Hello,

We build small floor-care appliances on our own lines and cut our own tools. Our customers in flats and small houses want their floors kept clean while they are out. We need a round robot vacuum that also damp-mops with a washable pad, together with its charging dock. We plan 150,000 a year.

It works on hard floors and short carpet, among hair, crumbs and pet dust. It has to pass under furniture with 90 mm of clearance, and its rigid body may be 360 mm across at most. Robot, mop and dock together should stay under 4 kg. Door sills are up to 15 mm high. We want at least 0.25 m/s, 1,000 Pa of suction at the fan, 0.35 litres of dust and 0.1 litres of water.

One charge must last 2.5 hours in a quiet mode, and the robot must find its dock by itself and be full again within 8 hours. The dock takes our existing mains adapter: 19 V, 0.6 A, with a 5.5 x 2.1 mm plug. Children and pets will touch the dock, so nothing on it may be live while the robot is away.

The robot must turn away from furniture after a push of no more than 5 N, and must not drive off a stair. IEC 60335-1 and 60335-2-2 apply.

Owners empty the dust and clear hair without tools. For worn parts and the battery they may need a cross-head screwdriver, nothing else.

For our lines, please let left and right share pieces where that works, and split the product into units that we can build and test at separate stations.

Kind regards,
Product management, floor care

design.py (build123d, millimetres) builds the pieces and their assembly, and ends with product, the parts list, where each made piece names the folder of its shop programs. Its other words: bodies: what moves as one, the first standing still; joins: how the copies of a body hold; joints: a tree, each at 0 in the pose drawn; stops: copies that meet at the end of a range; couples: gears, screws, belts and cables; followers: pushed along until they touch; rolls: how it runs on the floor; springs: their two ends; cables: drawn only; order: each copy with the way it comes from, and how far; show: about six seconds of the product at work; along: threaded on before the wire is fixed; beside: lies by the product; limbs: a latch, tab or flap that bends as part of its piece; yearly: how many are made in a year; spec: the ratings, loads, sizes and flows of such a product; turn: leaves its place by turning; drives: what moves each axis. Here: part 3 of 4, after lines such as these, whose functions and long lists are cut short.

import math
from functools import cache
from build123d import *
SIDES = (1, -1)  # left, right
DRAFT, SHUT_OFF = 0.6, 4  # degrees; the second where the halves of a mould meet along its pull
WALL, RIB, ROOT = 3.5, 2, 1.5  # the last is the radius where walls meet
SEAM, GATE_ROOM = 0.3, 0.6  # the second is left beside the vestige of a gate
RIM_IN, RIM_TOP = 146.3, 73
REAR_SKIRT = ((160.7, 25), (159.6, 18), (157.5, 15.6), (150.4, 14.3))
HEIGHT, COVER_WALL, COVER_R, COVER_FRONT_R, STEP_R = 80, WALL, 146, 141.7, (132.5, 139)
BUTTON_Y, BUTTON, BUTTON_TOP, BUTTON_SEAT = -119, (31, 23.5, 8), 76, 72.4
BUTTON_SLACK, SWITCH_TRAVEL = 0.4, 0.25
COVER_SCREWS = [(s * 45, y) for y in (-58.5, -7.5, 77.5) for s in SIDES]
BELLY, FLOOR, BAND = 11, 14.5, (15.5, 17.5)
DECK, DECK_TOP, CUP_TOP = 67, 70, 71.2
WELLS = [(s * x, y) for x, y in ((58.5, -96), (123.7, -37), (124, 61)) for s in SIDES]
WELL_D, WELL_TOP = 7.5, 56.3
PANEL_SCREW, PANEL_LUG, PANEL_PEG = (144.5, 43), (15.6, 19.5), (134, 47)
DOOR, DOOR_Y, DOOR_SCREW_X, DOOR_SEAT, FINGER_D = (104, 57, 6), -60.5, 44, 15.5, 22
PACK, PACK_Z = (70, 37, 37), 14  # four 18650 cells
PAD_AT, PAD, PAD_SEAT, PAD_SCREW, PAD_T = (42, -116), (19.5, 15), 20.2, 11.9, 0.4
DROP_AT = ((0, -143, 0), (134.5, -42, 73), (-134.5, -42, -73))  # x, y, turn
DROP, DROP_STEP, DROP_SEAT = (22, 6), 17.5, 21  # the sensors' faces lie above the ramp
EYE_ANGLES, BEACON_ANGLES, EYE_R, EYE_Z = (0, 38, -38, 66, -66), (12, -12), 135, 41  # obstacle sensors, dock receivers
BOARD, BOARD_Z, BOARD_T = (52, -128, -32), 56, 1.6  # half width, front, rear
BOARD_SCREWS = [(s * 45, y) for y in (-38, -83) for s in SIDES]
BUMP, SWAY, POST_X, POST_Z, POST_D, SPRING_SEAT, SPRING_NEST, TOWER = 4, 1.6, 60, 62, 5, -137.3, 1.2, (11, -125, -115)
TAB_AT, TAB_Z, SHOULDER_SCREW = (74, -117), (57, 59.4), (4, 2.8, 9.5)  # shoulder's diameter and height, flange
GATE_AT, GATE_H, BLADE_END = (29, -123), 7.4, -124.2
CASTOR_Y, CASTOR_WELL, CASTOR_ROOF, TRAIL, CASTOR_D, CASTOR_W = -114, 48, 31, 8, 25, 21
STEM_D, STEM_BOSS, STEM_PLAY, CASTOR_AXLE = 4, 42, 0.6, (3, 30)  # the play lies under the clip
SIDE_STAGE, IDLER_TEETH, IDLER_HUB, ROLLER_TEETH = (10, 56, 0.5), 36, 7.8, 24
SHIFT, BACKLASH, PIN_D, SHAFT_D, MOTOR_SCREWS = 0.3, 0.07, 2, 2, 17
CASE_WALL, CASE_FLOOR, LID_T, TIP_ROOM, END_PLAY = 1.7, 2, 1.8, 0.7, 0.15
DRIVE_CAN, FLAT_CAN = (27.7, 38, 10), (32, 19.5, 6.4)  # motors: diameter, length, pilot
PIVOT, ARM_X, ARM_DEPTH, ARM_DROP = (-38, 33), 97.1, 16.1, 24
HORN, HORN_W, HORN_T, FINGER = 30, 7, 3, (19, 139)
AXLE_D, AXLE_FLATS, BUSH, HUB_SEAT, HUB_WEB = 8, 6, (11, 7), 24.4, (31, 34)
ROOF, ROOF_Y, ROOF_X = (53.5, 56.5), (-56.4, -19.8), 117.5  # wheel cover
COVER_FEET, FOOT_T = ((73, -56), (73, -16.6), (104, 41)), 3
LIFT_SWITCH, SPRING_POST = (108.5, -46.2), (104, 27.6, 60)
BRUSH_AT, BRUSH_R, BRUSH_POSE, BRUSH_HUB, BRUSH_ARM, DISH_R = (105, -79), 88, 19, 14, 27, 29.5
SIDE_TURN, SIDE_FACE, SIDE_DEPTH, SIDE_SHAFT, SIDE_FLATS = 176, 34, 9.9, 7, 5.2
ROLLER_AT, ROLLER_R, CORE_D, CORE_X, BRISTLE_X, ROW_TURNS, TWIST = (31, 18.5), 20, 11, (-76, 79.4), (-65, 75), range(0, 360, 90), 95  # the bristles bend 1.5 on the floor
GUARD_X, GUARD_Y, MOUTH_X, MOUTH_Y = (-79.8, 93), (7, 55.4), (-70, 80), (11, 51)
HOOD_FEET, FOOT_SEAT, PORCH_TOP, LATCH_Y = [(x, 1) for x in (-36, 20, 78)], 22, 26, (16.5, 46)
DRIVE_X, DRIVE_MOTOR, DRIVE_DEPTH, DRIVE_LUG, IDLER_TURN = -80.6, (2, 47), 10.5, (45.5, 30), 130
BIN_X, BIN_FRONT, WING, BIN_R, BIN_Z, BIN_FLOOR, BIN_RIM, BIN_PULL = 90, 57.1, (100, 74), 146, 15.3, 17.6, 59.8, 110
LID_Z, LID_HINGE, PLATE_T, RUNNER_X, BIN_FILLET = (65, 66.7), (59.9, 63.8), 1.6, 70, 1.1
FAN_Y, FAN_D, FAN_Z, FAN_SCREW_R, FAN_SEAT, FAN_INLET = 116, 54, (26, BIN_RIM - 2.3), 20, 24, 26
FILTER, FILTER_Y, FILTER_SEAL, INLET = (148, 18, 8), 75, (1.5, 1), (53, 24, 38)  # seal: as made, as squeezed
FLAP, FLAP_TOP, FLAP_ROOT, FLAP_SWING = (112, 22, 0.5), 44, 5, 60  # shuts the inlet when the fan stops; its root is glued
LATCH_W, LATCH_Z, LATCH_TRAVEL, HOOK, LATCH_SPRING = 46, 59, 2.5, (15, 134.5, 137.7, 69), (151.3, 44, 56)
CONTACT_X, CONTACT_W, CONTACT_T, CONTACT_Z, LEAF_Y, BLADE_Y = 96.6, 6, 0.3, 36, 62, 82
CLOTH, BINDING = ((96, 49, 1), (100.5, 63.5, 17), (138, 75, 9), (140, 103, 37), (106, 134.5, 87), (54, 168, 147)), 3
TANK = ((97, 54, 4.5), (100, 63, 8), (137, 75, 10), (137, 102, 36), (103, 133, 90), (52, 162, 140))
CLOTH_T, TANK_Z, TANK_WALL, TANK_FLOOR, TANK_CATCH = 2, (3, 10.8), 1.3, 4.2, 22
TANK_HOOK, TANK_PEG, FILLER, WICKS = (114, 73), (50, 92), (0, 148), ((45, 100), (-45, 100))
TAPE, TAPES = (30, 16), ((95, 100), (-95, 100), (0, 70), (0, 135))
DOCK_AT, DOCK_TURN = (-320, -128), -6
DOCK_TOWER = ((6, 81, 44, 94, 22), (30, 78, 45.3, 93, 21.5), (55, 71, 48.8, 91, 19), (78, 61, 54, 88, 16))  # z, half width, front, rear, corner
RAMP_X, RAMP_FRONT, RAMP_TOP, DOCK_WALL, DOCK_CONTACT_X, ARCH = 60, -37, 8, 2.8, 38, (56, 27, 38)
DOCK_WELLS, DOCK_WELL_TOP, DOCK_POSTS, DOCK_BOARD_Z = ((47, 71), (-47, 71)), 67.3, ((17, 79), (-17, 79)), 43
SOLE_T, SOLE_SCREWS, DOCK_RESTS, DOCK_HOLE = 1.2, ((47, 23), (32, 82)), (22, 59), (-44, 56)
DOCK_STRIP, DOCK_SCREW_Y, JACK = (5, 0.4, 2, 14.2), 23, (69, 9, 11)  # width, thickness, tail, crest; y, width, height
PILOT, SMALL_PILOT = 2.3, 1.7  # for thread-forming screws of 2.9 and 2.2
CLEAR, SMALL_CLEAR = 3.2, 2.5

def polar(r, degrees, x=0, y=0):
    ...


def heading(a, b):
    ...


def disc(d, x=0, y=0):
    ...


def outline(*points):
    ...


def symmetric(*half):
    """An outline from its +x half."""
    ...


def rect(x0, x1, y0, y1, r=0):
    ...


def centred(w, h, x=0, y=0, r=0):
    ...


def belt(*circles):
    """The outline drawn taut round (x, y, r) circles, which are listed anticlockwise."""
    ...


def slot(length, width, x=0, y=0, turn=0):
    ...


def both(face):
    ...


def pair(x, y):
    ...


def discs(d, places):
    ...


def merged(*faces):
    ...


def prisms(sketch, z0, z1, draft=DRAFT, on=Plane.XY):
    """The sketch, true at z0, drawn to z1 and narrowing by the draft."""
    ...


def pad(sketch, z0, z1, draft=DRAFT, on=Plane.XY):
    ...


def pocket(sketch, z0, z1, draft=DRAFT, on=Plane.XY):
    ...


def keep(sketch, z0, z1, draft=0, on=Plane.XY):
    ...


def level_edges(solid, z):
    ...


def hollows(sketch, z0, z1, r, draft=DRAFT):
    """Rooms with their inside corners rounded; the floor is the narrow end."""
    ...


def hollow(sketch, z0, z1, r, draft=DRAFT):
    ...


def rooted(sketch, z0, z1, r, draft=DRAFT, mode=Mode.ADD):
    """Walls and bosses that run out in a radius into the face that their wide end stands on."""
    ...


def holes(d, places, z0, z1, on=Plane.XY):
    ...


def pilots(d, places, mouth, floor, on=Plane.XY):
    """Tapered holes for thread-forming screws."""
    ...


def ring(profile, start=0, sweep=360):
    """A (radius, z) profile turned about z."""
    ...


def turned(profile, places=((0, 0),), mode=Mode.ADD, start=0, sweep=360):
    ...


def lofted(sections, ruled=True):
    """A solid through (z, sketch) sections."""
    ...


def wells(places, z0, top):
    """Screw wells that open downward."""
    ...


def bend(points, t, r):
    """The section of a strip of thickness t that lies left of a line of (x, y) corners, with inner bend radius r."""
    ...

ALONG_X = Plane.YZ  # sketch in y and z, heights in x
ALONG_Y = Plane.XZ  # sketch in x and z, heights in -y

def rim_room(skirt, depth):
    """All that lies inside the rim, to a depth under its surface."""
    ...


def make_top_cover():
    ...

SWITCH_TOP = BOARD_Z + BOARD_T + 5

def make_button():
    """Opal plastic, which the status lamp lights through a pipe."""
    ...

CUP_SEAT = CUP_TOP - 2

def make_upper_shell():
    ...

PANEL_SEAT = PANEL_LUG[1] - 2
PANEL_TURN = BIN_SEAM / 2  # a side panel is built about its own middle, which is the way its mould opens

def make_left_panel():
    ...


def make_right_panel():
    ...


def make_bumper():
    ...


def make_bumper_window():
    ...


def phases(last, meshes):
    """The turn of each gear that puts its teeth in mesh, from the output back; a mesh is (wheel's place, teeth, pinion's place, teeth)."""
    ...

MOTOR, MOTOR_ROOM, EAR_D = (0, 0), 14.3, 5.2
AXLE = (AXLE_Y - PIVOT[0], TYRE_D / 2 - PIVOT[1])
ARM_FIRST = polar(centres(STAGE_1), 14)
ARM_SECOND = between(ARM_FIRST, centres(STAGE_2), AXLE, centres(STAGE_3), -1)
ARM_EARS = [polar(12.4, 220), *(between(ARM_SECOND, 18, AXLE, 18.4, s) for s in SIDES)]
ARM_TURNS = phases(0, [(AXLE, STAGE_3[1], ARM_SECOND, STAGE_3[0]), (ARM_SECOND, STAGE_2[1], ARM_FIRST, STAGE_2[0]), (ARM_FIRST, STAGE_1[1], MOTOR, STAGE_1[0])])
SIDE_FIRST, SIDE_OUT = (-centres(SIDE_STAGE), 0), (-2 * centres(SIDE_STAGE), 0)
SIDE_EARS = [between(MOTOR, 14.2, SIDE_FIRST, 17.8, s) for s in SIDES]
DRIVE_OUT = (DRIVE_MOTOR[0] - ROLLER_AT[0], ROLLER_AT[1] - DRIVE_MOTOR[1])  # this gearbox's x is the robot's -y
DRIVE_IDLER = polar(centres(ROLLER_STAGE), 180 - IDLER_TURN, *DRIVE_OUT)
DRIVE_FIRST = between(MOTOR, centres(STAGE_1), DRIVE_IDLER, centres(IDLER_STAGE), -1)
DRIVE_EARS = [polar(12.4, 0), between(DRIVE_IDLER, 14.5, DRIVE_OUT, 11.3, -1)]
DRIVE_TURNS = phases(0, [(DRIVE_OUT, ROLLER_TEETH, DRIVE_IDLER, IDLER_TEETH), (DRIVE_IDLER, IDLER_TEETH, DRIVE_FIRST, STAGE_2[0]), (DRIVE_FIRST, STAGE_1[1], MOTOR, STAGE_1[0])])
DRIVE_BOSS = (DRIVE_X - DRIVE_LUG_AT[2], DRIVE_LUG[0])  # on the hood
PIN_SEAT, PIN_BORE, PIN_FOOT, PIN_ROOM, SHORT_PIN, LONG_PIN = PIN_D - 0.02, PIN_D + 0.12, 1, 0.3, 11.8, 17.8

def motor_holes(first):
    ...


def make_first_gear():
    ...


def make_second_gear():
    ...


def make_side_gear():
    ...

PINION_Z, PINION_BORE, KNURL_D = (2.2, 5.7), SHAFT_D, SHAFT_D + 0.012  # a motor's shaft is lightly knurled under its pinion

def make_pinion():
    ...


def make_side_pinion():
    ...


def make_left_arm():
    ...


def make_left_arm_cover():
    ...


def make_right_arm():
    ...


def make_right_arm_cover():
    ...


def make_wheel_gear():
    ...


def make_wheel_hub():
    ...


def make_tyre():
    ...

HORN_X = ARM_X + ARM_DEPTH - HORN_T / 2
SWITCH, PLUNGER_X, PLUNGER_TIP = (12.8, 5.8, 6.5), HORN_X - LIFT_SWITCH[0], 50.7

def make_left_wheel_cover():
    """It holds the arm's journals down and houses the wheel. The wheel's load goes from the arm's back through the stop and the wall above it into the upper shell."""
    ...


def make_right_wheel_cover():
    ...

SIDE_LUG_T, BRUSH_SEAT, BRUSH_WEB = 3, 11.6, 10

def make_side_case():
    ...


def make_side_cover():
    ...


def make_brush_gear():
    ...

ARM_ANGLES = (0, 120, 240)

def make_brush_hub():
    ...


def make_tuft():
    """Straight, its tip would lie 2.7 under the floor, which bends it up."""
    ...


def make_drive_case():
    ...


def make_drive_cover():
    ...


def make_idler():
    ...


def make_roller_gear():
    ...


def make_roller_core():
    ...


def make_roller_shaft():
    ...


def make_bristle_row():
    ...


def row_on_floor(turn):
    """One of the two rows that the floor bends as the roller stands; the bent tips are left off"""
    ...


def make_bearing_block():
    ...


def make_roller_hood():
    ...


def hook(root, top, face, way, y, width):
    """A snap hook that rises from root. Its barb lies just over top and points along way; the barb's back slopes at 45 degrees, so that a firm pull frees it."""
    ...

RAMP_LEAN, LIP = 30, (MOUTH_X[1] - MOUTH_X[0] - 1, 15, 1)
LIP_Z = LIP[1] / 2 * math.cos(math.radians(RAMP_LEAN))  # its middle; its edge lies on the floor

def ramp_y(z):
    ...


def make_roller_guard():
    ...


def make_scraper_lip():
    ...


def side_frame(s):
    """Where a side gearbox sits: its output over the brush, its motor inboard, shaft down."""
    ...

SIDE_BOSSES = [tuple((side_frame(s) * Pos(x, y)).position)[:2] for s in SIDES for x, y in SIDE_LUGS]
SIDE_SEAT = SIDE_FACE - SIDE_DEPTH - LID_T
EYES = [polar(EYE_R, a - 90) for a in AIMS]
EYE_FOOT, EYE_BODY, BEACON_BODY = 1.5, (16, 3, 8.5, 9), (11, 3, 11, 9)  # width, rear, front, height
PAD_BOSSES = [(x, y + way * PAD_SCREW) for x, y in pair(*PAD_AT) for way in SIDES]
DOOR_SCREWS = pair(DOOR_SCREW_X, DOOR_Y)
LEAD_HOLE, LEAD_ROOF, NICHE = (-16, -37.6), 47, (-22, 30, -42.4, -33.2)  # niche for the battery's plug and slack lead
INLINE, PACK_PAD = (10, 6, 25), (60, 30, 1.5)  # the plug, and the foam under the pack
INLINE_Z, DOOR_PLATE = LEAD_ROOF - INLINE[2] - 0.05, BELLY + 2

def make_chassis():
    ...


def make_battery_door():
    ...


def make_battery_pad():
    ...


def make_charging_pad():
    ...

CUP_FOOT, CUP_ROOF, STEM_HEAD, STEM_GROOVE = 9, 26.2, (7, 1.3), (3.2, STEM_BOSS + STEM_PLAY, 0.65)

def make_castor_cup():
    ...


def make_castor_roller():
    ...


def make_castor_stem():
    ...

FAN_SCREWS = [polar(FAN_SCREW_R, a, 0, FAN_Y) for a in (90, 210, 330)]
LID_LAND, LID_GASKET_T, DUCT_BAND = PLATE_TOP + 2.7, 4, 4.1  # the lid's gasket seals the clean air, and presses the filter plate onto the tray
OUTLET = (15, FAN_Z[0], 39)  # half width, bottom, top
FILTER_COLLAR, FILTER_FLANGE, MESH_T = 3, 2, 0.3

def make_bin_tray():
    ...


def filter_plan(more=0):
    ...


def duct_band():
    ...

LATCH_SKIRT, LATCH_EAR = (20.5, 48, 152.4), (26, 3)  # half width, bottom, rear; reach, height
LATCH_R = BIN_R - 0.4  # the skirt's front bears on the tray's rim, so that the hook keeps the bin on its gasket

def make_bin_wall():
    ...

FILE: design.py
def make_latch():
    (half, low, rear), (y, _, seat), (reach, front, back, top) = LATCH_SKIRT, LATCH_SPRING, HOOK
    arm = (LID_Z[0] - 2.5, LID_Z[0] - 0.3)
    with BuildPart() as room:
        pad(rect(-half + 1.6, half - 1.6, 130, 170) - disc(2 * RIM_IN + 3.6), LATCH_Z, HEIGHT)
        add(rim_room(REAR_SKIRT, 2), mode=Mode.INTERSECT)
    with BuildPart() as latch:
        pad(rect(-LATCH_W / 2, LATCH_W / 2, 130, 170) - disc(2 * RIM_IN), LATCH_Z, HEIGHT)
        add(rim_room(REAR_SKIRT, 0), mode=Mode.INTERSECT)
        add(room.part, mode=Mode.SUBTRACT)
        add(ring([(156.4, LATCH_Z), (159, LATCH_Z), (158.9, LATCH_Z + 1.2), (156.4, LATCH_Z + 3)], 60, 60) & prisms(rect(-half, half, 130, 170), LATCH_Z, HEIGHT)[0])  # finger lip
        band = rect(-half, half, 130, rear) - disc(2 * LATCH_R)
        pad(band - (rect(-half + 1.6, half - 1.6, 130, 170) - disc(2 * RIM_IN + 3.6)), LATCH_Z, low)
        pad(both(rect(LATCH_W / 2 - 1, LATCH_EAR[0], RIM_IN - 0.5, RIM_IN + 4)), LATCH_Z, LATCH_Z + LATCH_EAR[1], 0)
        add(prisms(merged(centred(5.6, 1.4, 0, y), centred(1.4, 5.6, 0, y - 0.3), disc(3.4, 0, y)), seat, HEIGHT, -DRAFT)[0] & rim_room(REAR_SKIRT, 1))
        pad(disc(3.3, 0, y), seat, seat - 3, 0.5)  # pilot of the spring
        pad(rect(-reach, reach, front, RIM_IN + 2) & disc(2 * RIM_IN + 2), *arm, 0)
        pad((band & disc(2 * RIM_IN + 2)) & rect(-reach, reach, 130, 170), arm[0], LATCH_Z, 0)
        barb = outline((front, arm[1]), (back, arm[1]), (back - 0.05, top), (back - 0.7, top), (front + 0.05, top - 2.3))
        add(prisms(barb, -reach - 1, reach + 1, 0, ALONG_X)[0] & prisms(rect(-reach, reach, 100, 170), arm[1], HEIGHT)[0])
    return latch.part


LEAF_LINE = ((LEAF_Y - 4, CONTACT_Z), (LEAF_Y + 4.5, CONTACT_Z), (WING[1] - 0.25, 22), (WING[1] - 2.4, 18))
BLADE_LINE = ((WING[1] - 0.05, 18), (WING[1] - 0.05, CONTACT_Z), (BLADE_Y + 4, CONTACT_Z))
CONTACT_BEND, LEAF_FREE = 1.1, -9  # inner radius; the leaf is made so many degrees straighter than it sits, and presses with 1.8 N


def contact(line, y):
    with BuildPart() as strip:
        pad(bend(line, CONTACT_T, CONTACT_BEND), -CONTACT_W / 2, CONTACT_W / 2, 0, ALONG_X)
        holes(SMALL_CLEAR, [(0, y)], CONTACT_Z - 1, CONTACT_Z + 1)
    return strip.part


def make_fan_leaf():
    return contact(LEAF_LINE, LEAF_Y)


def make_fan_blade():
    return contact(BLADE_LINE, BLADE_Y)


GASKET_T, INLET_GASKET, FAN_GASKET = 3, (2 * INLET[0], INLET[2] - INLET[1], 4), (FAN_INLET + 1, FAN_INLET + 10)


def make_inlet_gasket():
    wide, high, rim = INLET_GASKET
    with BuildPart() as gasket:
        pad(centred(wide + 2 * rim, high + 2 * rim, r=3 + rim) - centred(wide, high, r=3), 0, GASKET_T, 0)
    return gasket.part


def make_inlet_flap():
    wide, high, thick = FLAP
    with BuildPart() as flap:
        pad(centred(wide, high, r=2), 0, thick, 0)
    return flap.part


def make_lid_gasket():
    with BuildPart() as gasket:
        pad(duct_band(), 0, LID_GASKET_T, 0)
    return gasket.part


def make_fan_gasket():
    with BuildPart() as gasket:
        pad(disc(FAN_GASKET[1]) - disc(FAN_GASKET[0]), 0, GASKET_T, 0)
    return gasket.part


# Mop

FILLER_D, WICK_D, WICK_T, FLOOR_GATE = 9, 10, 3, (0, 95)
WELD_RIM, WELD_LEDGE, WELD_PLAY, DIRECTOR = 1.1, 2.6, 0.2, (1.95, 0.7, 0.3)  # step joint: insets; its energy director: inset, foot, height
TANK_PILLARS = [(x, y) for x in (-75, -25, 25, 75) for y in (75, 120)]


def tank_plan(inset=0):
    plan = symmetric(*TANK)
    return Face(plan.outer_wire().offset_2d(-inset)) if inset else plan


def make_tank():
    (low, top), ledge = TANK_Z, TANK_FLOOR + DIRECTOR[2]
    with BuildPart() as tank:
        pad(tank_plan(), low, top, 2)
        pocket(tank_plan(WELD_RIM), low, ledge, 0)
        hollow(tank_plan(WELD_LEDGE).cut(*discs(3, TANK_PILLARS)), ledge, top - TANK_WALL, 1, 1)
        pad(discs(3, WICKS), top - TANK_WALL, CLOTH_T + WICK_T, 1)  # stops for the wicks
        add([hook(top, TANK_CATCH + 0.05, s * TANK_HOOK[0], s, TANK_HOOK[1], 8) for s in SIDES])
        pad(discs(3, pair(*TANK_PEG)), top, FLOOR - 0.2, 0)
        holes(FILLER_D, [FILLER], TANK_FLOOR, top)
    return tank.part


def make_tank_floor():
    """The wicks stand in plain holes, so that the water reaches them to the last. The energy director is drawn before it melts down"""
    inset, foot, high = DIRECTOR
    with BuildPart() as floor:
        pad(tank_plan(WELD_RIM + WELD_PLAY), TANK_Z[0], TANK_FLOOR, 0)
        pad(tank_plan(inset - foot / 2) - tank_plan(inset + foot / 2), TANK_FLOOR, TANK_FLOOR + high, 45)
        pad(disc(3, *FLOOR_GATE), TANK_FLOOR, TANK_FLOOR + high, 30)  # takes the gate, inside the tank
        pad(discs(WICK_D + 1.6, WICKS), TANK_Z[0], CLOTH_T + 0.4, 0)
        holes(WICK_D - 1, WICKS, CLOTH_T, TANK_Z[1])
    return floor.part


def make_tank_plug():
    top = TANK_Z[1]
    with BuildPart() as plug:
        pad(belt((0, 0, FILLER_D / 2 + 2.5), (10, 0, 3)), top, top + 1.5, 0)
        turned([(0, top), (FILLER_D / 2 + 0.3, top), (FILLER_D / 2 + 0.3, top - 2.6), (FILLER_D / 2 - 0.5, top - 3.6), (2.5, top - 3.6), (2.4, top - 0.3), (0, top - 0.3)])
        holes(1, [(0, 0)], top - 1, top + 2)  # lets air in as the water goes
    return plug.part


def make_wick():
    with BuildPart() as wick:
        pad(disc(WICK_D), 0, WICK_T, 0)
    return wick.part


def make_cloth():
    """Microfibre; its pile and quilting are drawn flat"""
    with BuildPart() as cloth:
        pad(symmetric(*CLOTH), 0, CLOTH_T, 0)
    return cloth.part


# Dock

PLINTH, DOCK_HEIGHT = DOCK_TOWER[0][0], DOCK_TOWER[-1][0]
TRACK_FLOOR, BEZEL, HOOD_WALL = 1.5, (10, 26), 3.5
JACK_X, JACK_L = DOCK_TOWER[0][1] - 1, 14.5  # its face lies at the hood's skin, so that any plug goes right in
SOLE = ((22, 31, 18), (22, -14, 12), (28, -24, 2), (56, -18, 11), (56, 45.2, 1.2), (79.8, 45.2, 20.8), (79.8, 92.8, 20.8))
SOLE_SEAT, SOLE_BOSS_TOP, SOLE_PILOT = 1.5, 2.5, 1.6
SOLE_BOSSES, STRIP_PEGS = [p for place in SOLE_SCREWS for p in pair(*place)], pair(DOCK_CONTACT_X, DOCK_SCREW_Y)
DOCK_FEET, DOCK_LAMP = pair(66, 80), (20, 82)
BEAMS, BEAM_Y, BAFFLE_H, BAFFLE_T, SLIT = ((-7, -15), (0, 0), (7, 15)), 80, 12, 1.5, (1, 7.8, 53.6)  # x and turn; the jaws' inner and outer edge, and front


def tower(inset=0):
    rows = [(z - inset * (z == PLINTH), rect(-half + inset * 1.06, half - inset * 1.06, front + inset, rear - inset, corner - inset)) for z, half, front, rear, corner in DOCK_TOWER]
    return lofted(rows, ruled=False)


def dock_arch(more=0):
    """The white front of the base, in x and z, where the robot's bumper stops."""
    half, side, top = ARCH
    return symmetric((half + more, 0), (half - 3 + more, side + 3 + more, 8 + more), (half / 2, top + more, 100))


def ramp(sunk):
    """The ramp with the castor's track, or the hollow under it."""
    def level(z, side, front):
        return z - sunk, symmetric((side - sunk, 60), (side - sunk, front + 13 + sunk, 17 - sunk), (0, front + sunk, 150))

    def track(z, half, end):
        return z - sunk, symmetric((half + 26 + sunk, -50), (half + sunk, -14, 24 - sunk), (half + sunk, end + sunk, half - 3 + sunk))

    low, high = level(1.4, RAMP_X, RAMP_FRONT), level(RAMP_TOP, RAMP_X - 6, RAMP_FRONT + 20)
    body = lofted([low, high]) + prisms(low[1], low[0], -1, 0)[0]
    return body - lofted([track(TRACK_FLOOR + 0.1, 17, 26), track(RAMP_TOP + 1, 27, 35)])


def sole_plan(inset=0):
    plan = symmetric(*SOLE)
    return Face(plan.outer_wire().offset_2d(-inset)) if inset else plan


def make_dock_base():
    _, half, front, rear, corner = DOCK_TOWER[0]
    with BuildPart() as face:
        add(tower())
        keep(dock_arch(), -front + 5, -front - 12, on=ALONG_Y)
        keep(rect(-half, half, 0, front + 4.4), 0, DOCK_HEIGHT, DRAFT)
    with BuildPart() as room:
        add(ramp(DOCK_WALL))
        fillet([edge for edge in level_edges(room.part, RAMP_TOP - DOCK_WALL) if 0 < (edge @ 0.5).Y < front and abs((edge @ 0.5).X) < DOCK_CONTACT_X], DOCK_WALL)  # round the track
        step, low, high = front + 0.8, PLINTH - DOCK_WALL, RAMP_TOP - DOCK_WALL + 0.05
        pocket(outline((step, low), (rear, low), (rear, RAMP_TOP), (step - 3, RAMP_TOP), (step - 3, high), (step, high, ROOT)), -half, half, 0, ALONG_X)
        keep(sole_plan(1), SOLE_T, RAMP_TOP, 1)
        add(hollows(rect(-half + 2.2, half - 2.2, front + 2.2, rear - 2.2, corner - 2.2), SOLE_T, low, ROOT, 1))
        rooted(discs(5.6, STRIP_PEGS), DOCK_STRIP[2] + DOCK_STRIP[1], RAMP_TOP - DOCK_WALL, 1, -1, Mode.SUBTRACT)
        pocket(discs(5, SOLE_BOSSES), SOLE_BOSS_TOP, RAMP_TOP, -1)
        rooted(discs(11, DOCK_FEET), SOLE_T, low, 1, -1, Mode.SUBTRACT)
        pad([sole_plan(), centred(14, 2 * GATE_ROOM - 0.3, 0, SOLE[-1][1])], -1, SOLE_T, 0)  # the sole's bed, with room for its gate
        pad(discs(8.4, DOCK_FEET), SOLE_T, 2, 0)
    with BuildPart() as base:
        add(ramp(0))
        pocket(rect(-half, half, front + 2, rear), PLINTH, RAMP_TOP + 1, 0)
        pad(rect(-half - 0.3, half + 0.3, front - 0.3, rear + 0.3, corner + 0.3), 0, PLINTH, 2)
        add(face.part)
        for start, end, z in ((0.2, 3, RAMP_TOP), (1.5, 4.25, PLINTH)):  # the wall that stops the robot runs out in a radius on both sides
            rooted(rect(4 - ARCH[0], ARCH[0] - 4, front + start, front + end), z, z + 2, ROOT)
        add(room.part, mode=Mode.SUBTRACT)
        pocket(rect(-100, 100, -100, 100), -2, 0, 0)
        (x, y), _ = DOCK_WELLS
        rooted(centred(2 * x, DOCK_WALL, 0, y), PLINTH, DOCK_BOARD_Z - 3, ROOT)  # stays the screw wells
        wells(DOCK_WELLS, PLINTH, DOCK_WELL_TOP)
        rooted(discs(7, DOCK_POSTS) + discs(5, pair(*DOCK_RESTS)), PLINTH, DOCK_BOARD_Z, ROOT)
        pad(discs(5, SOLE_BOSSES[2:]), PLINTH - 1, RAMP_TOP + 0.5)
        pocket(discs(3.6, DOCK_POSTS), 0, DOCK_BOARD_Z - 12)
        pilots(PILOT, DOCK_POSTS, DOCK_BOARD_Z, DOCK_BOARD_Z - 10)
        cradle = rect(JACK_X - JACK_L - 1.6, JACK_X - 3.4, JACK[0] - JACK[1] / 2 - 1.6, JACK[0] + JACK[1] / 2 + 1.6)
        pad(cradle - centred(2 * JACK_L + 0.2, JACK[1] + 0.2, JACK_X, JACK[0]), PLINTH, PLINTH + 3, 0)
        pad(centred(0.9, JACK[1] - 3, JACK_X + 0.55, JACK[0]), PLINTH, PLINTH + 1, 0)  # keeps the jack in when the plug is pulled
        pad(discs(SMALL_CLEAR - 0.2, STRIP_PEGS), DOCK_STRIP[2] + DOCK_STRIP[1], SOLE_T + 0.2, 0)
        pocket([centred(BEZEL[0] - 2, BEZEL[1] - 2, x, 0, 1) for x, _ in pair(DOCK_CONTACT_X, 0)], 0, RAMP_TOP, 0)
        holes(SOLE_PILOT, SOLE_BOSSES, SOLE_SEAT, RAMP_TOP - 0.85)
        pocket(centred(8, 10, *DOCK_HOLE, 2), SOLE_T, PLINTH, 0)  # passes the plug of the contacts' leads
    return base.part


def make_dock_sole():
    """It shuts the live strips and their leads off from the floor, and clamps the strips on their pegs."""
    with BuildPart() as sole:
        pad(sole_plan(0.15), 0, SOLE_T, 0)
        pad(discs(6.8, SOLE_BOSSES), SOLE_T, SOLE_BOSS_TOP, 1)
        pad(discs(5.6, STRIP_PEGS), SOLE_T, DOCK_STRIP[2], 0)
        holes(4.2, SOLE_BOSSES, 0, SOLE_SEAT)
        holes(2.2, SOLE_BOSSES, 0, RAMP_TOP)
        holes(SMALL_CLEAR + 0.1, STRIP_PEGS, SOLE_T, DOCK_STRIP[2])
        holes(8.4, DOCK_FEET, 0, SOLE_T)
    return sole.part


def make_beam_baffle():
    """Its slit narrows the middle beam to a lane, and its jaws keep each outer beam to its own side."""
    (inner, outer, front), (x, y), rear, fin = SLIT, DOCK_POSTS[0], DOCK_BOARD[2] - 0.2, BEAMS[2][0] / 2
    walls = [*both(rect(fin - BAFFLE_T / 2, fin + BAFFLE_T / 2, front, rear)), *both(rect(inner, outer, front, front + BAFFLE_T)), rect(4 - x, x - 4, rear - BAFFLE_T, rear)]
    with BuildPart() as baffle:
        pad(merged(*walls), 0, BAFFLE_H)
        pad(both(rect(x - 5, x + 4, y - 4, rear, 1)), 0, BAFFLE_T, 0)
        holes(CLEAR, DOCK_POSTS, 0, BAFFLE_T)
    return baffle.part


def hood_notches():
    """For the base's front, and for the jack."""
    corner = JACK[1] / 2 + 0.2, PLINTH + JACK[2] + 0.1
    plug = symmetric(polar(corner[1], SHUT_OFF - 90, *corner), corner).translate((JACK[0], 0, 0))
    return prisms(dock_arch(0.2), -30, -DOCK_TOWER[0][2] - 12, 0, ALONG_Y) + prisms(plug, JACK_X - HOOD_WALL - 1, 90, 0, ALONG_X)


def make_dock_hood():
    with BuildPart() as room:
        add(tower(HOOD_WALL))
        pocket(centred(300, 300), DOCK_HEIGHT - HOOD_WALL, DOCK_HEIGHT + 1, 0)
        fillet(level_edges(room.part, DOCK_HEIGHT - HOOD_WALL), ROOT)
        pocket(discs(6.4, DOCK_WELLS), DOCK_WELL_TOP, DOCK_HEIGHT, -1)
        pocket(rect(JACK_X - 9, 90, JACK[0] - 0.9, JACK[0] + 0.9), PLINTH + JACK[2] + 0.1, DOCK_HEIGHT, -DRAFT)  # rib that keeps the jack down
    with BuildPart() as hood:
        add(tower())
        add(room.part, mode=Mode.SUBTRACT)
        add(hood_notches(), mode=Mode.SUBTRACT)
        pilots(PILOT, DOCK_WELLS, DOCK_WELL_TOP, DOCK_HEIGHT - 2.6)
        holes(3.1, [DOCK_LAMP], DOCK_HEIGHT - HOOD_WALL - 1, DOCK_HEIGHT)
    return hood.part


def make_contact_bezel():
    wide, long = BEZEL
    cheek = outline((-long / 2 + 3, RAMP_TOP), (long / 2 - 3, RAMP_TOP), (5, DOCK_STRIP[3] - 3.2, 1), (-4, DOCK_STRIP[3] - 3.2, 1))
    with BuildPart() as bezel:
        pad(centred(wide, long, r=1.5), RAMP_TOP, RAMP_TOP + 1.2, 0)
        pad(centred(wide - 2.15, long - 2.15, r=1), RAMP_TOP, RAMP_TOP - DOCK_WALL, 0)
        pad(cheek, -wide / 2 + 0.8, wide / 2 - 0.8, 0, ALONG_X)
        pocket(centred(DOCK_STRIP[0] + 0.6, long - 4.4), RAMP_TOP - DOCK_WALL, DOCK_STRIP[3], -DRAFT)
    return bezel.part


DOCK_HOOK = RAMP_TOP - DOCK_WALL - DOCK_STRIP[1] + 0.2  # the strip's tip presses up under the bezel
DOCK_LINE = tuple((y, z - DOCK_STRIP[1] * (z > 10)) for y, z in ((-11.9, DOCK_HOOK), (-9.2, DOCK_HOOK), (-4, DOCK_STRIP[3]), (4.5, DOCK_STRIP[3]), (11.5, DOCK_STRIP[2]), (DOCK_SCREW_Y + 4, DOCK_STRIP[2])))
DOCK_BEND = 1.4


def make_dock_contact():
    with BuildPart() as strip:
        pad(bend(DOCK_LINE, DOCK_STRIP[1], DOCK_BEND), -DOCK_STRIP[0] / 2, DOCK_STRIP[0] / 2, 0, ALONG_X)
        holes(SMALL_CLEAR, [(0, DOCK_SCREW_Y)], 0, RAMP_TOP)
    return strip.part


# Springs: wire, outer diameter, active coils, free and fitted length
# The wheel spring's lengths run from hook to hook. Coils are drawn as tubes

HORN_EYE = Vector(HORN_X, PIVOT[0], PIVOT[1] + HORN)
SPRING_SPAN = Vector(*SPRING_POST) + (0, 0, 1) - HORN_EYE
HOOK_BEHIND, HOOK_TURN = 1.6, 225  # from the anchor's axis to the wire behind it; degrees
WHEEL_SPRING = (0.9, 7.5, 33, 46, round(SPRING_SPAN.length + HOOK_BEHIND, 1))
BUMPER_SPRING = (0.45, 7, 6, 18, TOWER[1] + SPRING_NEST - SPRING_SEAT)
BUTTON_SPRING = (0.4, 6.2, 2, 6, BUTTON_TOP - 1.7 - DECK_TOP)
RETURN_SPRING = (0.45, 5.4, 7, 17, LATCH_SPRING[2] - LATCH_SPRING[1])


def tube(outer, bore, length):
    with BuildPart() as part:
        pad(disc(outer) - disc(bore), 0, length, 0)
    return part.part


def coil(wire, outer, coils, free, fitted):
    return tube(outer, outer - 2 * wire, fitted)


def make_wheel_spring():
    wire, outer, _, _, fitted = WHEEL_SPRING
    r = (outer - wire) / 2
    with BuildPart() as spring:
        pad(disc(outer) - disc(outer - 2 * wire), 2 * r, fitted - 2 * r, 0)
        for centre, way in ((r, -1), (fitted - r, 1)):
            add(Solid.make_torus(r, wire / 2, Plane(origin=(0, 0, centre), x_dir=(way, 0, 0), z_dir=(0, -1, 0)), major_angle=HOOK_TURN))
            pad(disc(wire - 0.1, way * r), centre, centre - way * (r + wire), 0)  # the hook's leg
        keep(disc(2 * outer), 0, fitted)  # the hooks end on the middle of their wire
    return spring.part


def make_bumper_spring():
    return coil(*BUMPER_SPRING)


def make_button_spring():
    return coil(*BUTTON_SPRING)


def make_latch_spring():
    return coil(*RETURN_SPRING)


# Boards

DOCK_BOARD = (35, 56, 84)  # half width, front, rear
PLUG_OUT = 2
SOCKET_SIZES = {  # width, depth, height, and how far the plug stands out
    "PH 2": (5.9, 7.6, 4.8, PLUG_OUT), "PH 3": (7.9, 7.6, 4.8, PLUG_OUT), "PH 4": (9.9, 7.6, 4.8, PLUG_OUT), "PH 6": (13.9, 7.6, 4.8, PLUG_OUT),
    "XH 2": (7.4, 11.5, 6.1, PLUG_OUT), "Micro-Fit 3": (12.7, 9.9, 5.6, 7),
}
SENSOR_PLUG, BRUSH_PLUG, WHEEL_PLUG = -107.5, -72, -53  # along the side edges
ROLLER_PLUG, BATTERY_PLUG, FAN_PLUG, FRONT_PLUG, PAD_PLUG, RECEIVER_PLUG = -28, 7, 26, -12.5, 15, 43.5  # along the rear and the front edge
SOCKETS = {  # kind, place on the edge, way that the mouth faces
    "sensors": ("PH 6", [(s * BOARD[0], SENSOR_PLUG, 90 - s * 90) for s in SIDES]),
    "wheels": ("PH 6", [(s * BOARD[0], WHEEL_PLUG, 90 - s * 90) for s in SIDES]),
    "side motors": ("PH 2", [(s * BOARD[0], BRUSH_PLUG, 90 - s * 90) for s in SIDES]),
    "front sensors": ("PH 6", [(FRONT_PLUG, BOARD[1], -90)]),
    "receivers": ("PH 3", [(s * RECEIVER_PLUG, BOARD[1], -90) for s in SIDES]),
    "pads": ("PH 2", [(PAD_PLUG, BOARD[1], -90)]),
    "roller": ("XH 2", [(ROLLER_PLUG, BOARD[2], 90)]),
    "fan": ("PH 4", [(FAN_PLUG, BOARD[2], 90)]),  # two ways stay empty, so that it can't be swapped with a side motor's
    "battery": ("Micro-Fit 3", [(BATTERY_PLUG, BOARD[2], 90)]),
}
DOCK_SOCKETS = {"jack": (DOCK_BOARD[0], 60, 0), "contacts": (-DOCK_BOARD[0], 60, 180), "lamp": (DOCK_BOARD[0], 80, 0)}  # all PH 2
BOARD_TOP, DOCK_BOARD_TOP = BOARD_Z + BOARD_T, DOCK_BOARD_Z + BOARD_T


def bare_board(half, front, rear, screws):
    with BuildPart() as board:
        pad(rect(-half, half, front, rear, 2), 0, BOARD_T, 0)
        holes(CLEAR, screws, 0, BOARD_T)
    return board.part


def make_main_board():
    with BuildPart() as board:
        add(bare_board(*BOARD, BOARD_SCREWS))
        holes(3, [(BATTERY_PLUG, BOARD[2] - 4.6)], 0, BOARD_T)  # for the peg of the battery's socket
    return board.part


def make_dock_board():
    return bare_board(*DOCK_BOARD, DOCK_POSTS)


# Bought parts

PAN_HEADS = {2.2: (4.2, 1.06, 1.83, 2.8), 2.9: (5.5, 1.39, 2.41, 3.6), 2: (4, 0.72, 1.6, 2.4), 3: (5.6, 1.08, 2.4, 3.2)}  # diameter, rim, height, crown


def turned_part(profile):
    with BuildPart() as part:
        turned(profile)
    return part.part


def screw(d, length):
    head, rim, high, flat = PAN_HEADS[d]
    tip, point = (0.38 * d, 0.12 * d) if d % 1 == 0 else (0.1 * d, 0.8 * d)
    return turned_part([(0, -length), (tip, -length), (d / 2, point - length), (d / 2, 0), (head / 2, 0), (head / 2, rim), (flat / 2, high), (0, high)])


def blunt_screw():
    return turned_part([(0, -5), (0.8, -5), (1, -4.8), (1, 0), (1.75, 0), (1.75, 0.8), (1.1, 1.4), (0, 1.4)])


def shoulder_screw():
    """Thread-forming, with a flanged head."""
    d, high, flange = SHOULDER_SCREW
    return turned_part([(0, -8), (0.7, -8), (1.1, -7.2), (1.1, 0), (d / 2, 0), (d / 2, high), (flange / 2, high), (flange / 2, high + 0.8), (2.75, high + 0.8), (2.75, high + 2), (1.8, high + 2.8), (0, high + 2.8)])


def axle_bush():
    (outer, long), edge = BUSH, 0.3
    r, bore = outer / 2, AXLE_D / 2
    return turned_part([(bore + edge, 0), (r - edge, 0), (r, edge), (r, long - edge), (r - edge, long), (bore + edge, long), (bore, long - edge), (bore, edge)])


TERMINAL_T, TERMINAL_L, BARREL_D = 0.5, 9, 2.6


def ring_terminal():
    """Its crimp barrel points along +x."""
    with BuildPart() as terminal:
        pad(belt((0, 0, 2.25), (TERMINAL_L - 3, 0, 1)), 0, TERMINAL_T, 0)
        pad(disc(BARREL_D, 0, BARREL_D / 2 + 0.05), TERMINAL_L - 4.5, TERMINAL_L, 0, ALONG_X)
        holes(2.3, [MOTOR], 0, TERMINAL_T)
    return terminal.part


def dowel(d, length):
    return turned_part([(0, 0), (0.4 * d, 0), (d / 2, d / 10), (d / 2, length - d / 10), (0.4 * d, length), (0, length)])


def e_clip():
    with BuildPart() as clip:
        pad(disc(7) - disc(STEM_GROOVE[0]) - outline((0, -1.35), (1, -1.35), (4, -1.5), (4, 1.5), (1, 1.35), (0, 1.35)), 0, 0.6, 0)
    return clip.part


MOTOR_TAPS, TAP_DEPTH, ENCODER = [(0, s * MOTOR_SCREWS / 2) for s in SIDES], 3.6, 7


def motor_can(size, thread, tail=2):
    """A brushed motor about its face; the tail is its brush cap, or the encoder's."""
    d, length, pilot = size
    with BuildPart() as can:
        turned([(0, -length - tail), (d / 2 - 2.5, -length - tail), (d / 2 - 2, -length), (d / 2, -length), (d / 2, 0, 1), (pilot / 2, 0), (pilot / 2, 1.7), (0, 1.7)])
        holes(SHAFT_D + 0.06, [MOTOR], -length - tail, 2)
        holes(thread, MOTOR_TAPS, -TAP_DEPTH, 0)
    return can.part


def motor_shaft(size, tail=2):
    """Its rear end is open, and stands on an anvil while the pinion is pressed on."""
    return turned_part([(0, -size[1] - tail), (SHAFT_D / 2, -size[1] - tail), (SHAFT_D / 2, 2), (KNURL_D / 2, PINION_Z[0]), (KNURL_D / 2, PINION_Z[1] - 0.2), (SHAFT_D / 2 - 0.2, PINION_Z[1]), (0, PINION_Z[1])])


FAN_TAPS, FAN_MOTOR = [(x, y - FAN_Y) for x, y in FAN_SCREWS], (27, 42)  # diameter, top


def fan_housing():
    low, top = FAN_Z
    with BuildPart() as housing:
        pad(disc(FAN_D), low, top, 0)
        pad(rect(-OUTLET[0], OUTLET[0], 0, FAN_D / 2) & disc(2 * BIN_R - 6, 0, -FAN_Y), low, OUTLET[2], 0)
        pocket(disc(FAN_D - 3) - disc(FAN_MOTOR[0]), low + 5.5, top - 1.5, 0)
        pocket(disc(FAN_D - 3), FAN_MOTOR[1], top - 1.5, 0)
        pocket(rect(1.5 - OUTLET[0], OUTLET[0] - 1.5, FAN_MOTOR[0] / 2 + 2, FAN_D), low + 5.5, OUTLET[2] - 1.2, 0)
        holes(FAN_INLET, [MOTOR], top - 2, top)
        holes(3.06, [MOTOR], low + 3, top)
        holes(3, FAN_TAPS, low, low + 4.8)
    return housing.part


def impeller():
    low, r = FAN_MOTOR[1] + 0.6, FAN_D / 2 - 3
    blade = outline((8, 0), [15, 4.6], polar(r - 0.2, 38), polar(r - 0.2, 41), [14.4, 5.5], (8, 1))
    with BuildPart() as wheel:
        turned([(0, FAN_Z[0] + 3.05), (1.5, FAN_Z[0] + 3.05), (1.5, low), (r, low), (r, low + 1.2), (6, low + 1.2), (2.5, low + 6), (0, low + 6)])
        pad([blade.rotate(Axis.Z, a) for a in range(0, 360, 40)], low + 1, FAN_Z[1] - 2.3, 0)
    return wheel.part


def battery_pack():
    r = PACK[1] / 4
    with BuildPart() as pack:
        cells = [disc(2 * r, a * r, b * r) for a in SIDES for b in SIDES]
        pad(merged(centred(PACK[1] - 1.6, PACK[2] - 1.6, r=r), *cells), -PACK[0] / 2, PACK[0] / 2, 0, ALONG_X)
    return pack.part


def filter_cassette():
    wide, deep, high = FILTER
    pitch, pleats = (wide - 2) / 74, 74
    zigzag = [(1 - wide / 2 + k * pitch, -1.4 - k % 2 * (high - 2.4)) for k in range(pleats + 1)]
    with BuildPart() as cassette:
        pad(filter_plan(), -high, 0, 0)
        pad(filter_plan(FILTER_FLANGE), 0, 1, 0)
        pocket(centred(wide - 2.4, deep - 2.4), -high, 1, 0)
        pad(outline(*zigzag, *((x, z + 1) for x, z in zigzag[::-1])), 1 - deep / 2, deep / 2 - 1, 0, ALONG_Y)
    return cassette.part


def filter_seal():
    with BuildPart() as seal:
        pad(filter_plan(FILTER_SEAL[0]) - filter_plan(), -PLATE_T - FILTER_COLLAR, -0.6, 0)
    return seal.part


def infrared_module(body, lenses):
    """Looks along -y."""
    wide, rear, front, high = body
    with BuildPart() as sensor:
        pad(rect(-wide / 2, wide / 2, -front, -rear, 1), 0, high, 0)
        pad(slot(9, 6, 0, -1.5, 90), 0, EYE_FOOT, 0)
        pad(discs(5, [(x, high / 2) for x in lenses]), front, front + 2, 10, ALONG_Y)
        holes(SMALL_CLEAR, [MOTOR], 0, EYE_FOOT)
    return sensor.part


DROP_HEAD = 7


def drop_sensor():
    long, wide = DROP
    with BuildPart() as sensor:
        pad(slot(long, wide), DROP_STEP - 2.2, DROP_SEAT, 0)
        pad(slot(long + 3, wide), DROP_SEAT, DROP_SEAT + DROP_HEAD, 0)
        pocket(both(slot(8.5, wide - 2, 5.2)), DROP_STEP - 2.2, DROP_SEAT - 1, 0)  # emitter and receiver
        pad(symmetric((wide / 2 - 0.5, DROP_STEP - 2), (wide / 2 + 0.5, DROP_STEP - 0.5), (wide / 2 + 0.5, DROP_STEP - 0.03)) - centred(wide - 1.6, 50), -6, 6, 0, ALONG_X)  # barbs
    return sensor.part


def lift_switch():
    with BuildPart() as switch:
        pad(centred(*SWITCH[:2]), 0, SWITCH[2], 0)
        holes(2.3, [(PLUNGER_X, 0)], 0, 3.5)
    return switch.part


def lift_plunger():
    tip = PLUNGER_TIP - ROOF[1]
    return turned_part([(0, tip), (1.1, tip, 0.5), (1.1, 2.5), (0, 2.5)])


def tact_switch():
    with BuildPart() as switch:
        pad(centred(6, 6), 0, 3.5, 0)
        holes(3.6, [MOTOR], 1.5, 3.5)
    return switch.part


def tact_plunger():
    return turned_part([(0, 1.5 + SWITCH_TRAVEL), (1.75, 1.5 + SWITCH_TRAVEL), (1.75, SWITCH_TOP - BOARD_TOP), (0, SWITCH_TOP - BOARD_TOP)])

def light_gate():
    with BuildPart() as gate:
        pad(centred(13.4, 6.4), 0, GATE_H, 0)
        pocket(centred(5, 7), 2, GATE_H, 0)
    return gate.part


def socket(kind):
    """A side-entry socket with its plug; the mouth is at the origin and faces +x."""
    wide, deep, high, out = SOCKET_SIZES[kind]
    with BuildPart() as part:
        pad(rect(-deep, 0, -wide / 2, wide / 2), 0, high, 0)
        pad(rect(0, out, 0.2 - wide / 2, wide / 2 - 0.2), 0.4, high - 0.3, 0)
        pocket(rect(-4, 0, -0.6, 0.6), high - 0.6, high, 0)  # keyway
    return part.part


def inline_plug():
    """Plug and socket, mated."""
    with BuildPart() as plug:
        pad(centred(*INLINE[:2], r=0.5), 0, INLINE[2], 0)
        pocket(rect(-1, 1, INLINE[1] / 2 - 0.8, INLINE[1]), 4, 10, 0)  # keyway
    return plug.part


def dock_jack():
    with BuildPart() as jack:
        pad(rect(-JACK_L, 0, -JACK[1] / 2, JACK[1] / 2), 0, JACK[2], 0)
        pocket(disc(6.3, 0, 6.5) - disc(2, 0, 6.5), -9, 0, 0, ALONG_X)  # for a 5.5 x 2.1 plug
    return jack.part


def lamp():
    with BuildPart() as led:
        turned([(0, 0), (1.9, 0), (1.9, 1), (1.5, 1), (1.5, 3.7), [1.06, 4.76], (0, 5.2)])
        pad(centred(3, 0.5), -4, 0, 0)
    return led.part


def beam_lamp():
    """It lies on its bent legs, and shines along -y."""
    with BuildPart() as led:
        add(ring([(0, 0), (1.9, 0), (1.9, 1), (1.5, 1), (1.5, 3.7), [1.06, 4.76], (0, 5.2)]).moved(Pos(0, -1.27, 2) * ALONG_Y.location))
        for x in (-1.27, 1.27):
            pad(outline((0.25, 0), (0.25, 2.25), (-1.5, 2.25), (-1.5, 1.75), (-0.25, 1.75), (-0.25, 0)), x - 0.25, x + 0.25, 0, ALONG_X)
    return led.part


def cloth_binding():
    """Folded over the cloth's edge; drawn as a solid band beside it"""
    plan = symmetric(*CLOTH)
    with BuildPart() as binding:
        pad(Face(plan.outer_wire().offset_2d(BINDING)) - plan, 0, CLOTH_T, 0)
        chamfer([*binding.faces().sort_by(Axis.Z)[0].outer_wire().edges(), *binding.faces().sort_by(Axis.Z)[0].inner_wires()[0].edges()], 0.5)
    return binding.part


def hook_tape():
    with BuildPart() as tape:
        pad(centred(*TAPE, r=2), CLOTH_T, TANK_Z[0], 0)
    return tape.part


# Places

UP, DOWN, REAR, FRONT, LEFT, RIGHT = [0, 0, 1], [0, 0, -1], [0, 1, 0], [0, -1, 0], [1, 0, 0], [-1, 0, 0]
HOME, FLIP = Location(), Rot(180, 0, 0)
DOCK = Pos(*DOCK_AT) * Rot(0, 0, DOCK_TURN)
DRIVE = Location(Plane(origin=(DRIVE_X, *DRIVE_MOTOR), x_dir=FRONT, z_dir=RIGHT))
ROLLER = Pos(0, *ROLLER_AT) * ALONG_X.location
CASTOR, CASTOR_AXIS = Pos(0, CASTOR_Y), Pos(0, CASTOR_Y + TRAIL, CASTOR_D / 2) * ALONG_X.location
TO_REAR = Rot(-90, 0, 0)
LAMP_Z, CONTACT_TOP, PAD_TOP = DOCK_HEIGHT - HOOD_WALL - 1, CONTACT_Z + CONTACT_T, PAD_SEAT + PAD_T
FLAP_AT = Pos(0, BIN_FRONT + 2.3, BIN_FLOOR) * Rot(DRAFT - 90, 0, 0) * Pos(0, BIN_FLOOR - FLAP_TOP + FLAP[1] / 2)


def in_arm(s, place=MOTOR, turn=0, z=0):
    return Location(Plane(origin=(s * (ARM_X + z), PIVOT[0] + place[0], PIVOT[1] + place[1]), x_dir=(0, *polar(1, turn)), z_dir=(s, 0, 0)))


def at(place, z=0, turn=0):
    return Pos(*place[:2], z) * Rot(0, 0, turn)


def brush_pose(s):
    return 90 + s * (BRUSH_POSE - 90)


def side_turns(s):
    pinion_teeth, wheel_teeth, _ = SIDE_STAGE
    return phases(s * (SIDE_TURN - BRUSH_POSE), [(SIDE_OUT, wheel_teeth, SIDE_FIRST, pinion_teeth), (SIDE_FIRST, wheel_teeth, MOTOR, pinion_teeth)])


def wheel_spring_ends(s):
    return [[s * p.X, p.Y, p.Z] for p in (HORN_EYE, HORN_EYE + SPRING_SPAN.normalized() * WHEEL_SPRING[4])]


def from_to(start, end):
    """Along a line, with x level."""
    way = Vector(end) - Vector(start)
    return Location(Plane(origin=start, x_dir=way.cross(Vector(0, 0, 1)), z_dir=way))


def sockets(kind):
    return [at(place, BOARD_TOP, place[2]) for name, places in SOCKETS.values() if name == kind for place in places]


if __name__ == "__main__":
    pinion_gear, first_gear, second_gear, wheel_gear = make_pinion(), make_first_gear(), make_second_gear(), make_wheel_gear()
    side_case, side_cover, side_pinion, side_gear, brush_gear = make_side_case(), make_side_cover(), make_side_pinion(), make_side_gear(), make_brush_gear()
    wheel_hub, tyre, brush_hub, tuft, bristle_row = make_wheel_hub(), make_tyre(), make_brush_hub(), make_tuft(), make_bristle_row()
    charging_pad, fan_leaf, fan_blade, wick, bezel, dock_contact = make_charging_pad(), make_fan_leaf(), make_fan_blade(), make_wick(), make_contact_bezel(), make_dock_contact()
    wheel_spring, bumper_spring = make_wheel_spring(), make_bumper_spring()
    wheel_motor, side_motor, wheel_shaft, flat_shaft = motor_can(DRIVE_CAN, 3, ENCODER), motor_can(FLAT_CAN, 2), motor_shaft(DRIVE_CAN, ENCODER), motor_shaft(FLAT_CAN)
    large_screw, small_screw, long_screw, short_screw = screw(2.9, 9.5), screw(2.2, 6.5), screw(2.2, 9.5), blunt_screw()
    m2_screw, m3_screw, fan_screw = screw(2, 4), screw(3, 5), screw(3, 8)
    long_pin, short_pin, lid_pin = dowel(PIN_D, LONG_PIN), dowel(PIN_D, SHORT_PIN), dowel(PIN_D, 6)
    bush, grommet, guide_screw, terminal = axle_bush(), tube(8, 3.2, FAN_Z[0] - FAN_SEAT), shoulder_screw(), ring_terminal()
    eye, receiver = infrared_module(EYE_BODY, (4, -4)), infrared_module(BEACON_BODY, (0,))
    drop, switch, plunger, gate, tape, beam = drop_sensor(), lift_switch(), lift_plunger(), light_gate(), hook_tape(), beam_lamp()
    socket_2, socket_3, socket_6, foot = socket("PH 2"), socket("PH 3"), socket("PH 6"), turned_part([(0, -2), (3.35, -2), (4, 0), (0, 0)])
    assembly = Compound(children=[
        HOME * make_chassis(),  # Chassis-1
        HOME * make_upper_shell(),  # Upper shell-1
        HOME * make_top_cover(),  # Top cover-1
        *[at(p, CUP_SEAT) * FLIP * small_screw for p in COVER_SCREWS],  # Cover screw
        *[at(p, WELL_TOP - 2.3) * FLIP * large_screw for p in WELLS],  # Shell screw
        HOME * make_button(),  # Button-1
        Pos(0, BUTTON_Y, DECK_TOP) * make_button_spring(),  # Button spring-1
        Rot(0, 0, PANEL_TURN) * make_left_panel(),  # Left panel-1
        Rot(0, 0, 180 - PANEL_TURN) * make_right_panel(),  # Right panel-1
        *[at(p, PANEL_SEAT) * FLIP * small_screw for p in pair(*PANEL_SCREW)],  # Panel screw
        HOME * make_bumper(),  # Bumper-1
        HOME * make_bumper_window(),  # Bumper window-1
        *[Pos(x, SPRING_SEAT, z) * TO_REAR * bumper_spring for x, z in pair(POST_X, POST_Z)],  # Bumper spring
        *[at(p, TAB_Z[0] - 0.1) * guide_screw for p in pair(*TAB_AT)],  # Bumper screw
        Pos(0, DOOR_Y, PACK_Z + PACK[2] / 2) * battery_pack(),  # Battery-1
        at(LEAD_HOLE, INLINE_Z) * inline_plug(),  # Battery plug-1
        Pos(0, DOOR_Y, DOOR_PLATE) * make_battery_pad(),  # Battery pad-1
        HOME * make_battery_door(),  # Battery door-1
        *[at(p, DOOR_SEAT - 2) * FLIP * large_screw for p in DOOR_SCREWS],  # Door screw
        *[at(p) * charging_pad for p in pair(*PAD_AT)],  # Charging pad
        *[at(p, PAD_TOP, 180 * (p[0] > 0)) * terminal for p in PAD_BOSSES[::2]],  # Pad terminal
        *[at(p, PAD_TOP + TERMINAL_T * (p in PAD_BOSSES[::2])) * small_screw for p in PAD_BOSSES],  # Pad screw
        *[at(p, 0, p[2]) * drop for p in DROP_AT],  # Drop sensor
        *[at(p, EYE_Z, turn) * eye for p, turn in zip(EYES, EYE_ANGLES)],  # Obstacle sensor
        *[at(p, EYE_Z, turn) * receiver for p, turn in zip(EYES[len(EYE_ANGLES):], BEACON_ANGLES)],  # Dock receiver
        *[at(p, EYE_Z + EYE_FOOT) * small_screw for p in EYES],  # Sensor screw
        Pos(0, 0, BOARD_Z) * make_main_board(),  # Main board-1
        *[at(p, BOARD_TOP) * large_screw for p in BOARD_SCREWS],  # Board screw
        *[place * socket_2 for place in sockets("PH 2")],  # Two-way socket
        *[place * socket_3 for place in sockets("PH 3")],  # Three-way socket
        *[place * socket_6 for place in sockets("PH 6")],  # Six-way socket
        sockets("PH 4")[0] * socket("PH 4"),  # Fan socket-1
        sockets("XH 2")[0] * socket("XH 2"),  # Roller socket-1
        sockets("Micro-Fit 3")[0] * socket("Micro-Fit 3"),  # Battery socket-1
        *[at(p, BOARD_TOP) * gate for p in pair(*GATE_AT)],  # Light gate
        Pos(0, BUTTON_Y, BOARD_TOP) * tact_switch(),  # Start switch-1
        Pos(0, BUTTON_Y, BOARD_TOP) * tact_plunger(),  # Start plunger-1
        CASTOR * make_castor_cup(),  # Castor cup-1
        CASTOR * make_castor_stem(),  # Castor stem-1
        CASTOR * Pos(0, 0, STEM_GROOVE[1] + 0.03) * e_clip(),  # Castor clip-1
        CASTOR_AXIS * make_castor_roller(),  # Castor roller-1
        CASTOR_AXIS * Pos(0, 0, -CASTOR_AXLE[1] / 2) * dowel(*CASTOR_AXLE),  # Castor axle-1
        Pos(ARM_X, *PIVOT) * ALONG_X.location * make_left_arm(),  # Left arm-1
        Pos(-ARM_X, *PIVOT) * ALONG_X.location * make_right_arm(),  # Right arm-1
        Pos(ARM_X, *PIVOT) * ALONG_X.location * make_left_arm_cover(),  # Left arm cover-1
        Pos(-ARM_X, *PIVOT) * ALONG_X.location * make_right_arm_cover(),  # Right arm cover-1
        *[in_arm(s, p, z=ARM_DEPTH + LID_T) * long_screw for s in SIDES for p in ARM_EARS],  # Arm screw
        *[in_arm(s, turn=heading(MOTOR, ARM_FIRST)) * wheel_motor for s in SIDES],  # Wheel motor
        *[in_arm(s) * wheel_shaft for s in SIDES],  # Wheel rotor
        *[in_arm(s, p, z=CASE_FLOOR) * m3_screw for s in SIDES for p in motor_holes(ARM_FIRST)],  # Wheel motor screw
        *[in_arm(s, p, z=PIN_FOOT) * long_pin for s in SIDES for p in (ARM_FIRST, ARM_SECOND, AXLE)],  # Arm pin
        *[place * pinion_gear for place in (*(in_arm(s, MOTOR, ARM_TURNS[3]) for s in SIDES), DRIVE * at(MOTOR, 0, DRIVE_TURNS[3]))],  # Pinion
        *[place * first_gear for place in (*(in_arm(s, ARM_FIRST, ARM_TURNS[2]) for s in SIDES), DRIVE * at(DRIVE_FIRST, 0, DRIVE_TURNS[2]))],  # First gear
        *[in_arm(s, ARM_SECOND, ARM_TURNS[1]) * second_gear for s in SIDES],  # Second gear
        *[in_arm(s, AXLE) * wheel_gear for s in SIDES],  # Wheel gear
        *[in_arm(s, AXLE, z=ARM_DEPTH) * bush for s in SIDES],  # Axle bush
        *[in_arm(s, AXLE) * wheel_hub for s in SIDES],  # Wheel hub
        *[in_arm(s, AXLE) * tyre for s in SIDES],  # Tyre
        *[in_arm(s, AXLE, z=HUB_WEB[1]) * large_screw for s in SIDES],  # Hub screw
        HOME * make_left_wheel_cover(),  # Left wheel cover-1
        HOME * make_right_wheel_cover(),  # Right wheel cover-1
        *[Pos(s * x, y, PIVOT[1] + FOOT_T) * large_screw for s in SIDES for x, y in COVER_FEET],  # Wheel cover screw
        *[at(p, ROOF[1], 180 * (p[0] < 0)) * switch for p in pair(*LIFT_SWITCH)],  # Lift switch
        *[at(p, ROOF[1]) * plunger for p in pair(HORN_X, LIFT_SWITCH[1])],  # Lift plunger
        *[from_to(*wheel_spring_ends(s)) * wheel_spring for s in SIDES],  # Wheel spring
        *[at(p, SPRING_POST[2] + 2) * long_screw for p in pair(*SPRING_POST[:2])],  # Spring anchor
        *[side_frame(s) * side_case for s in SIDES],  # Side case
        *[side_frame(s) * side_cover for s in SIDES],  # Side cover
        *[side_frame(s) * at(p, SIDE_DEPTH + LID_T) * small_screw for s in SIDES for p in SIDE_EARS],  # Side cover screw
        *[side_frame(s) * side_motor for s in SIDES],  # Side motor
        *[side_frame(s) * flat_shaft for s in SIDES],  # Side rotor
        *[side_frame(s) * at(p, CASE_FLOOR) * m2_screw for s in SIDES for p in MOTOR_TAPS],  # Side motor screw
        *[side_frame(s) * at(p, PIN_FOOT) * short_pin for s in SIDES for p in (SIDE_FIRST, SIDE_OUT)],  # Side pin
        *[side_frame(s) * at(MOTOR, 0, side_turns(s)[2]) * side_pinion for s in SIDES],  # Side pinion
        *[side_frame(s) * at(SIDE_FIRST, 0, side_turns(s)[1]) * side_gear for s in SIDES],  # Side gear
        *[side_frame(s) * at(SIDE_OUT, 0, side_turns(s)[0]) * brush_gear for s in SIDES],  # Brush gear
        *[at(p, SIDE_SEAT + LID_T + SIDE_LUG_T) * long_screw for p in SIDE_BOSSES],  # Side case screw
        *[at(p, 0, brush_pose(s)) * brush_hub for s, p in zip(SIDES, pair(*BRUSH_AT))],  # Brush hub
        *[at(p, 0, brush_pose(s) + turn) * tuft for s, p in zip(SIDES, pair(*BRUSH_AT)) for turn in ARM_ANGLES],  # Tuft
        *[at(p, BRUSH_WEB) * FLIP * large_screw for p in pair(*BRUSH_AT)],  # Brush screw
        HOME * make_roller_hood(),  # Roller hood-1
        *[at(p, FOOT_SEAT + 2) * large_screw for p in HOOD_FEET],  # Hood screw
        HOME * make_roller_guard(),  # Roller guard-1
        Pos(sum(MOUTH_X) / 2, ramp_y(LIP_Z), LIP_Z) * Rot(90 - RAMP_LEAN, 0, 0) * make_scraper_lip(),  # Scraper lip-1
        ROLLER * make_roller_core(),  # Roller core-1
        ROLLER * make_roller_shaft(),  # Roller shaft-1
        ROLLER * make_bearing_block(),  # Bearing block-1
        *[ROLLER * Rot(0, 0, turn) * bristle_row for turn in ROW_TURNS[:2]],  # Bristle row
        ROLLER * row_on_floor(ROW_TURNS[2]),  # Front bristle row-1
        ROLLER * row_on_floor(ROW_TURNS[3]),  # Rear bristle row-1
        DRIVE * make_drive_case(),  # Drive case-1
        DRIVE * make_drive_cover(),  # Drive cover-1
        *[DRIVE * at(p, DRIVE_DEPTH + LID_T) * long_screw for p in DRIVE_EARS],  # Drive cover screw
        at(DRIVE_BOSS, DRIVE_LUG[1] + 2.6) * large_screw,  # Drive screw-1
        DRIVE * Rot(0, 0, heading(MOTOR, DRIVE_FIRST)) * motor_can(DRIVE_CAN, 3),  # Roller motor-1
        DRIVE * motor_shaft(DRIVE_CAN),  # Roller rotor-1
        *[DRIVE * at(p, CASE_FLOOR) * m3_screw for p in motor_holes(DRIVE_FIRST)],  # Roller motor screw
        *[DRIVE * at(p, PIN_FOOT) * short_pin for p in (DRIVE_FIRST, DRIVE_IDLER)],  # Drive pin
        DRIVE * at(DRIVE_IDLER, 0, DRIVE_TURNS[1]) * make_idler(),  # Idler-1
        DRIVE * at(DRIVE_OUT) * make_roller_gear(),  # Roller gear-1
        *[Pos(s * CONTACT_X, 0) * fan_leaf for s in SIDES],  # Fan leaf
        *[at((s * CONTACT_X, LEAF_Y), CONTACT_TOP, 90 - s * 90) * terminal for s in SIDES],  # Leaf terminal
        *[at(p, CONTACT_TOP + TERMINAL_T) * small_screw for p in pair(CONTACT_X, LEAF_Y)],  # Leaf screw
        HOME * make_bin_tray(),  # Bin tray-1
        HOME * make_bin_wall(),  # Bin wall-1
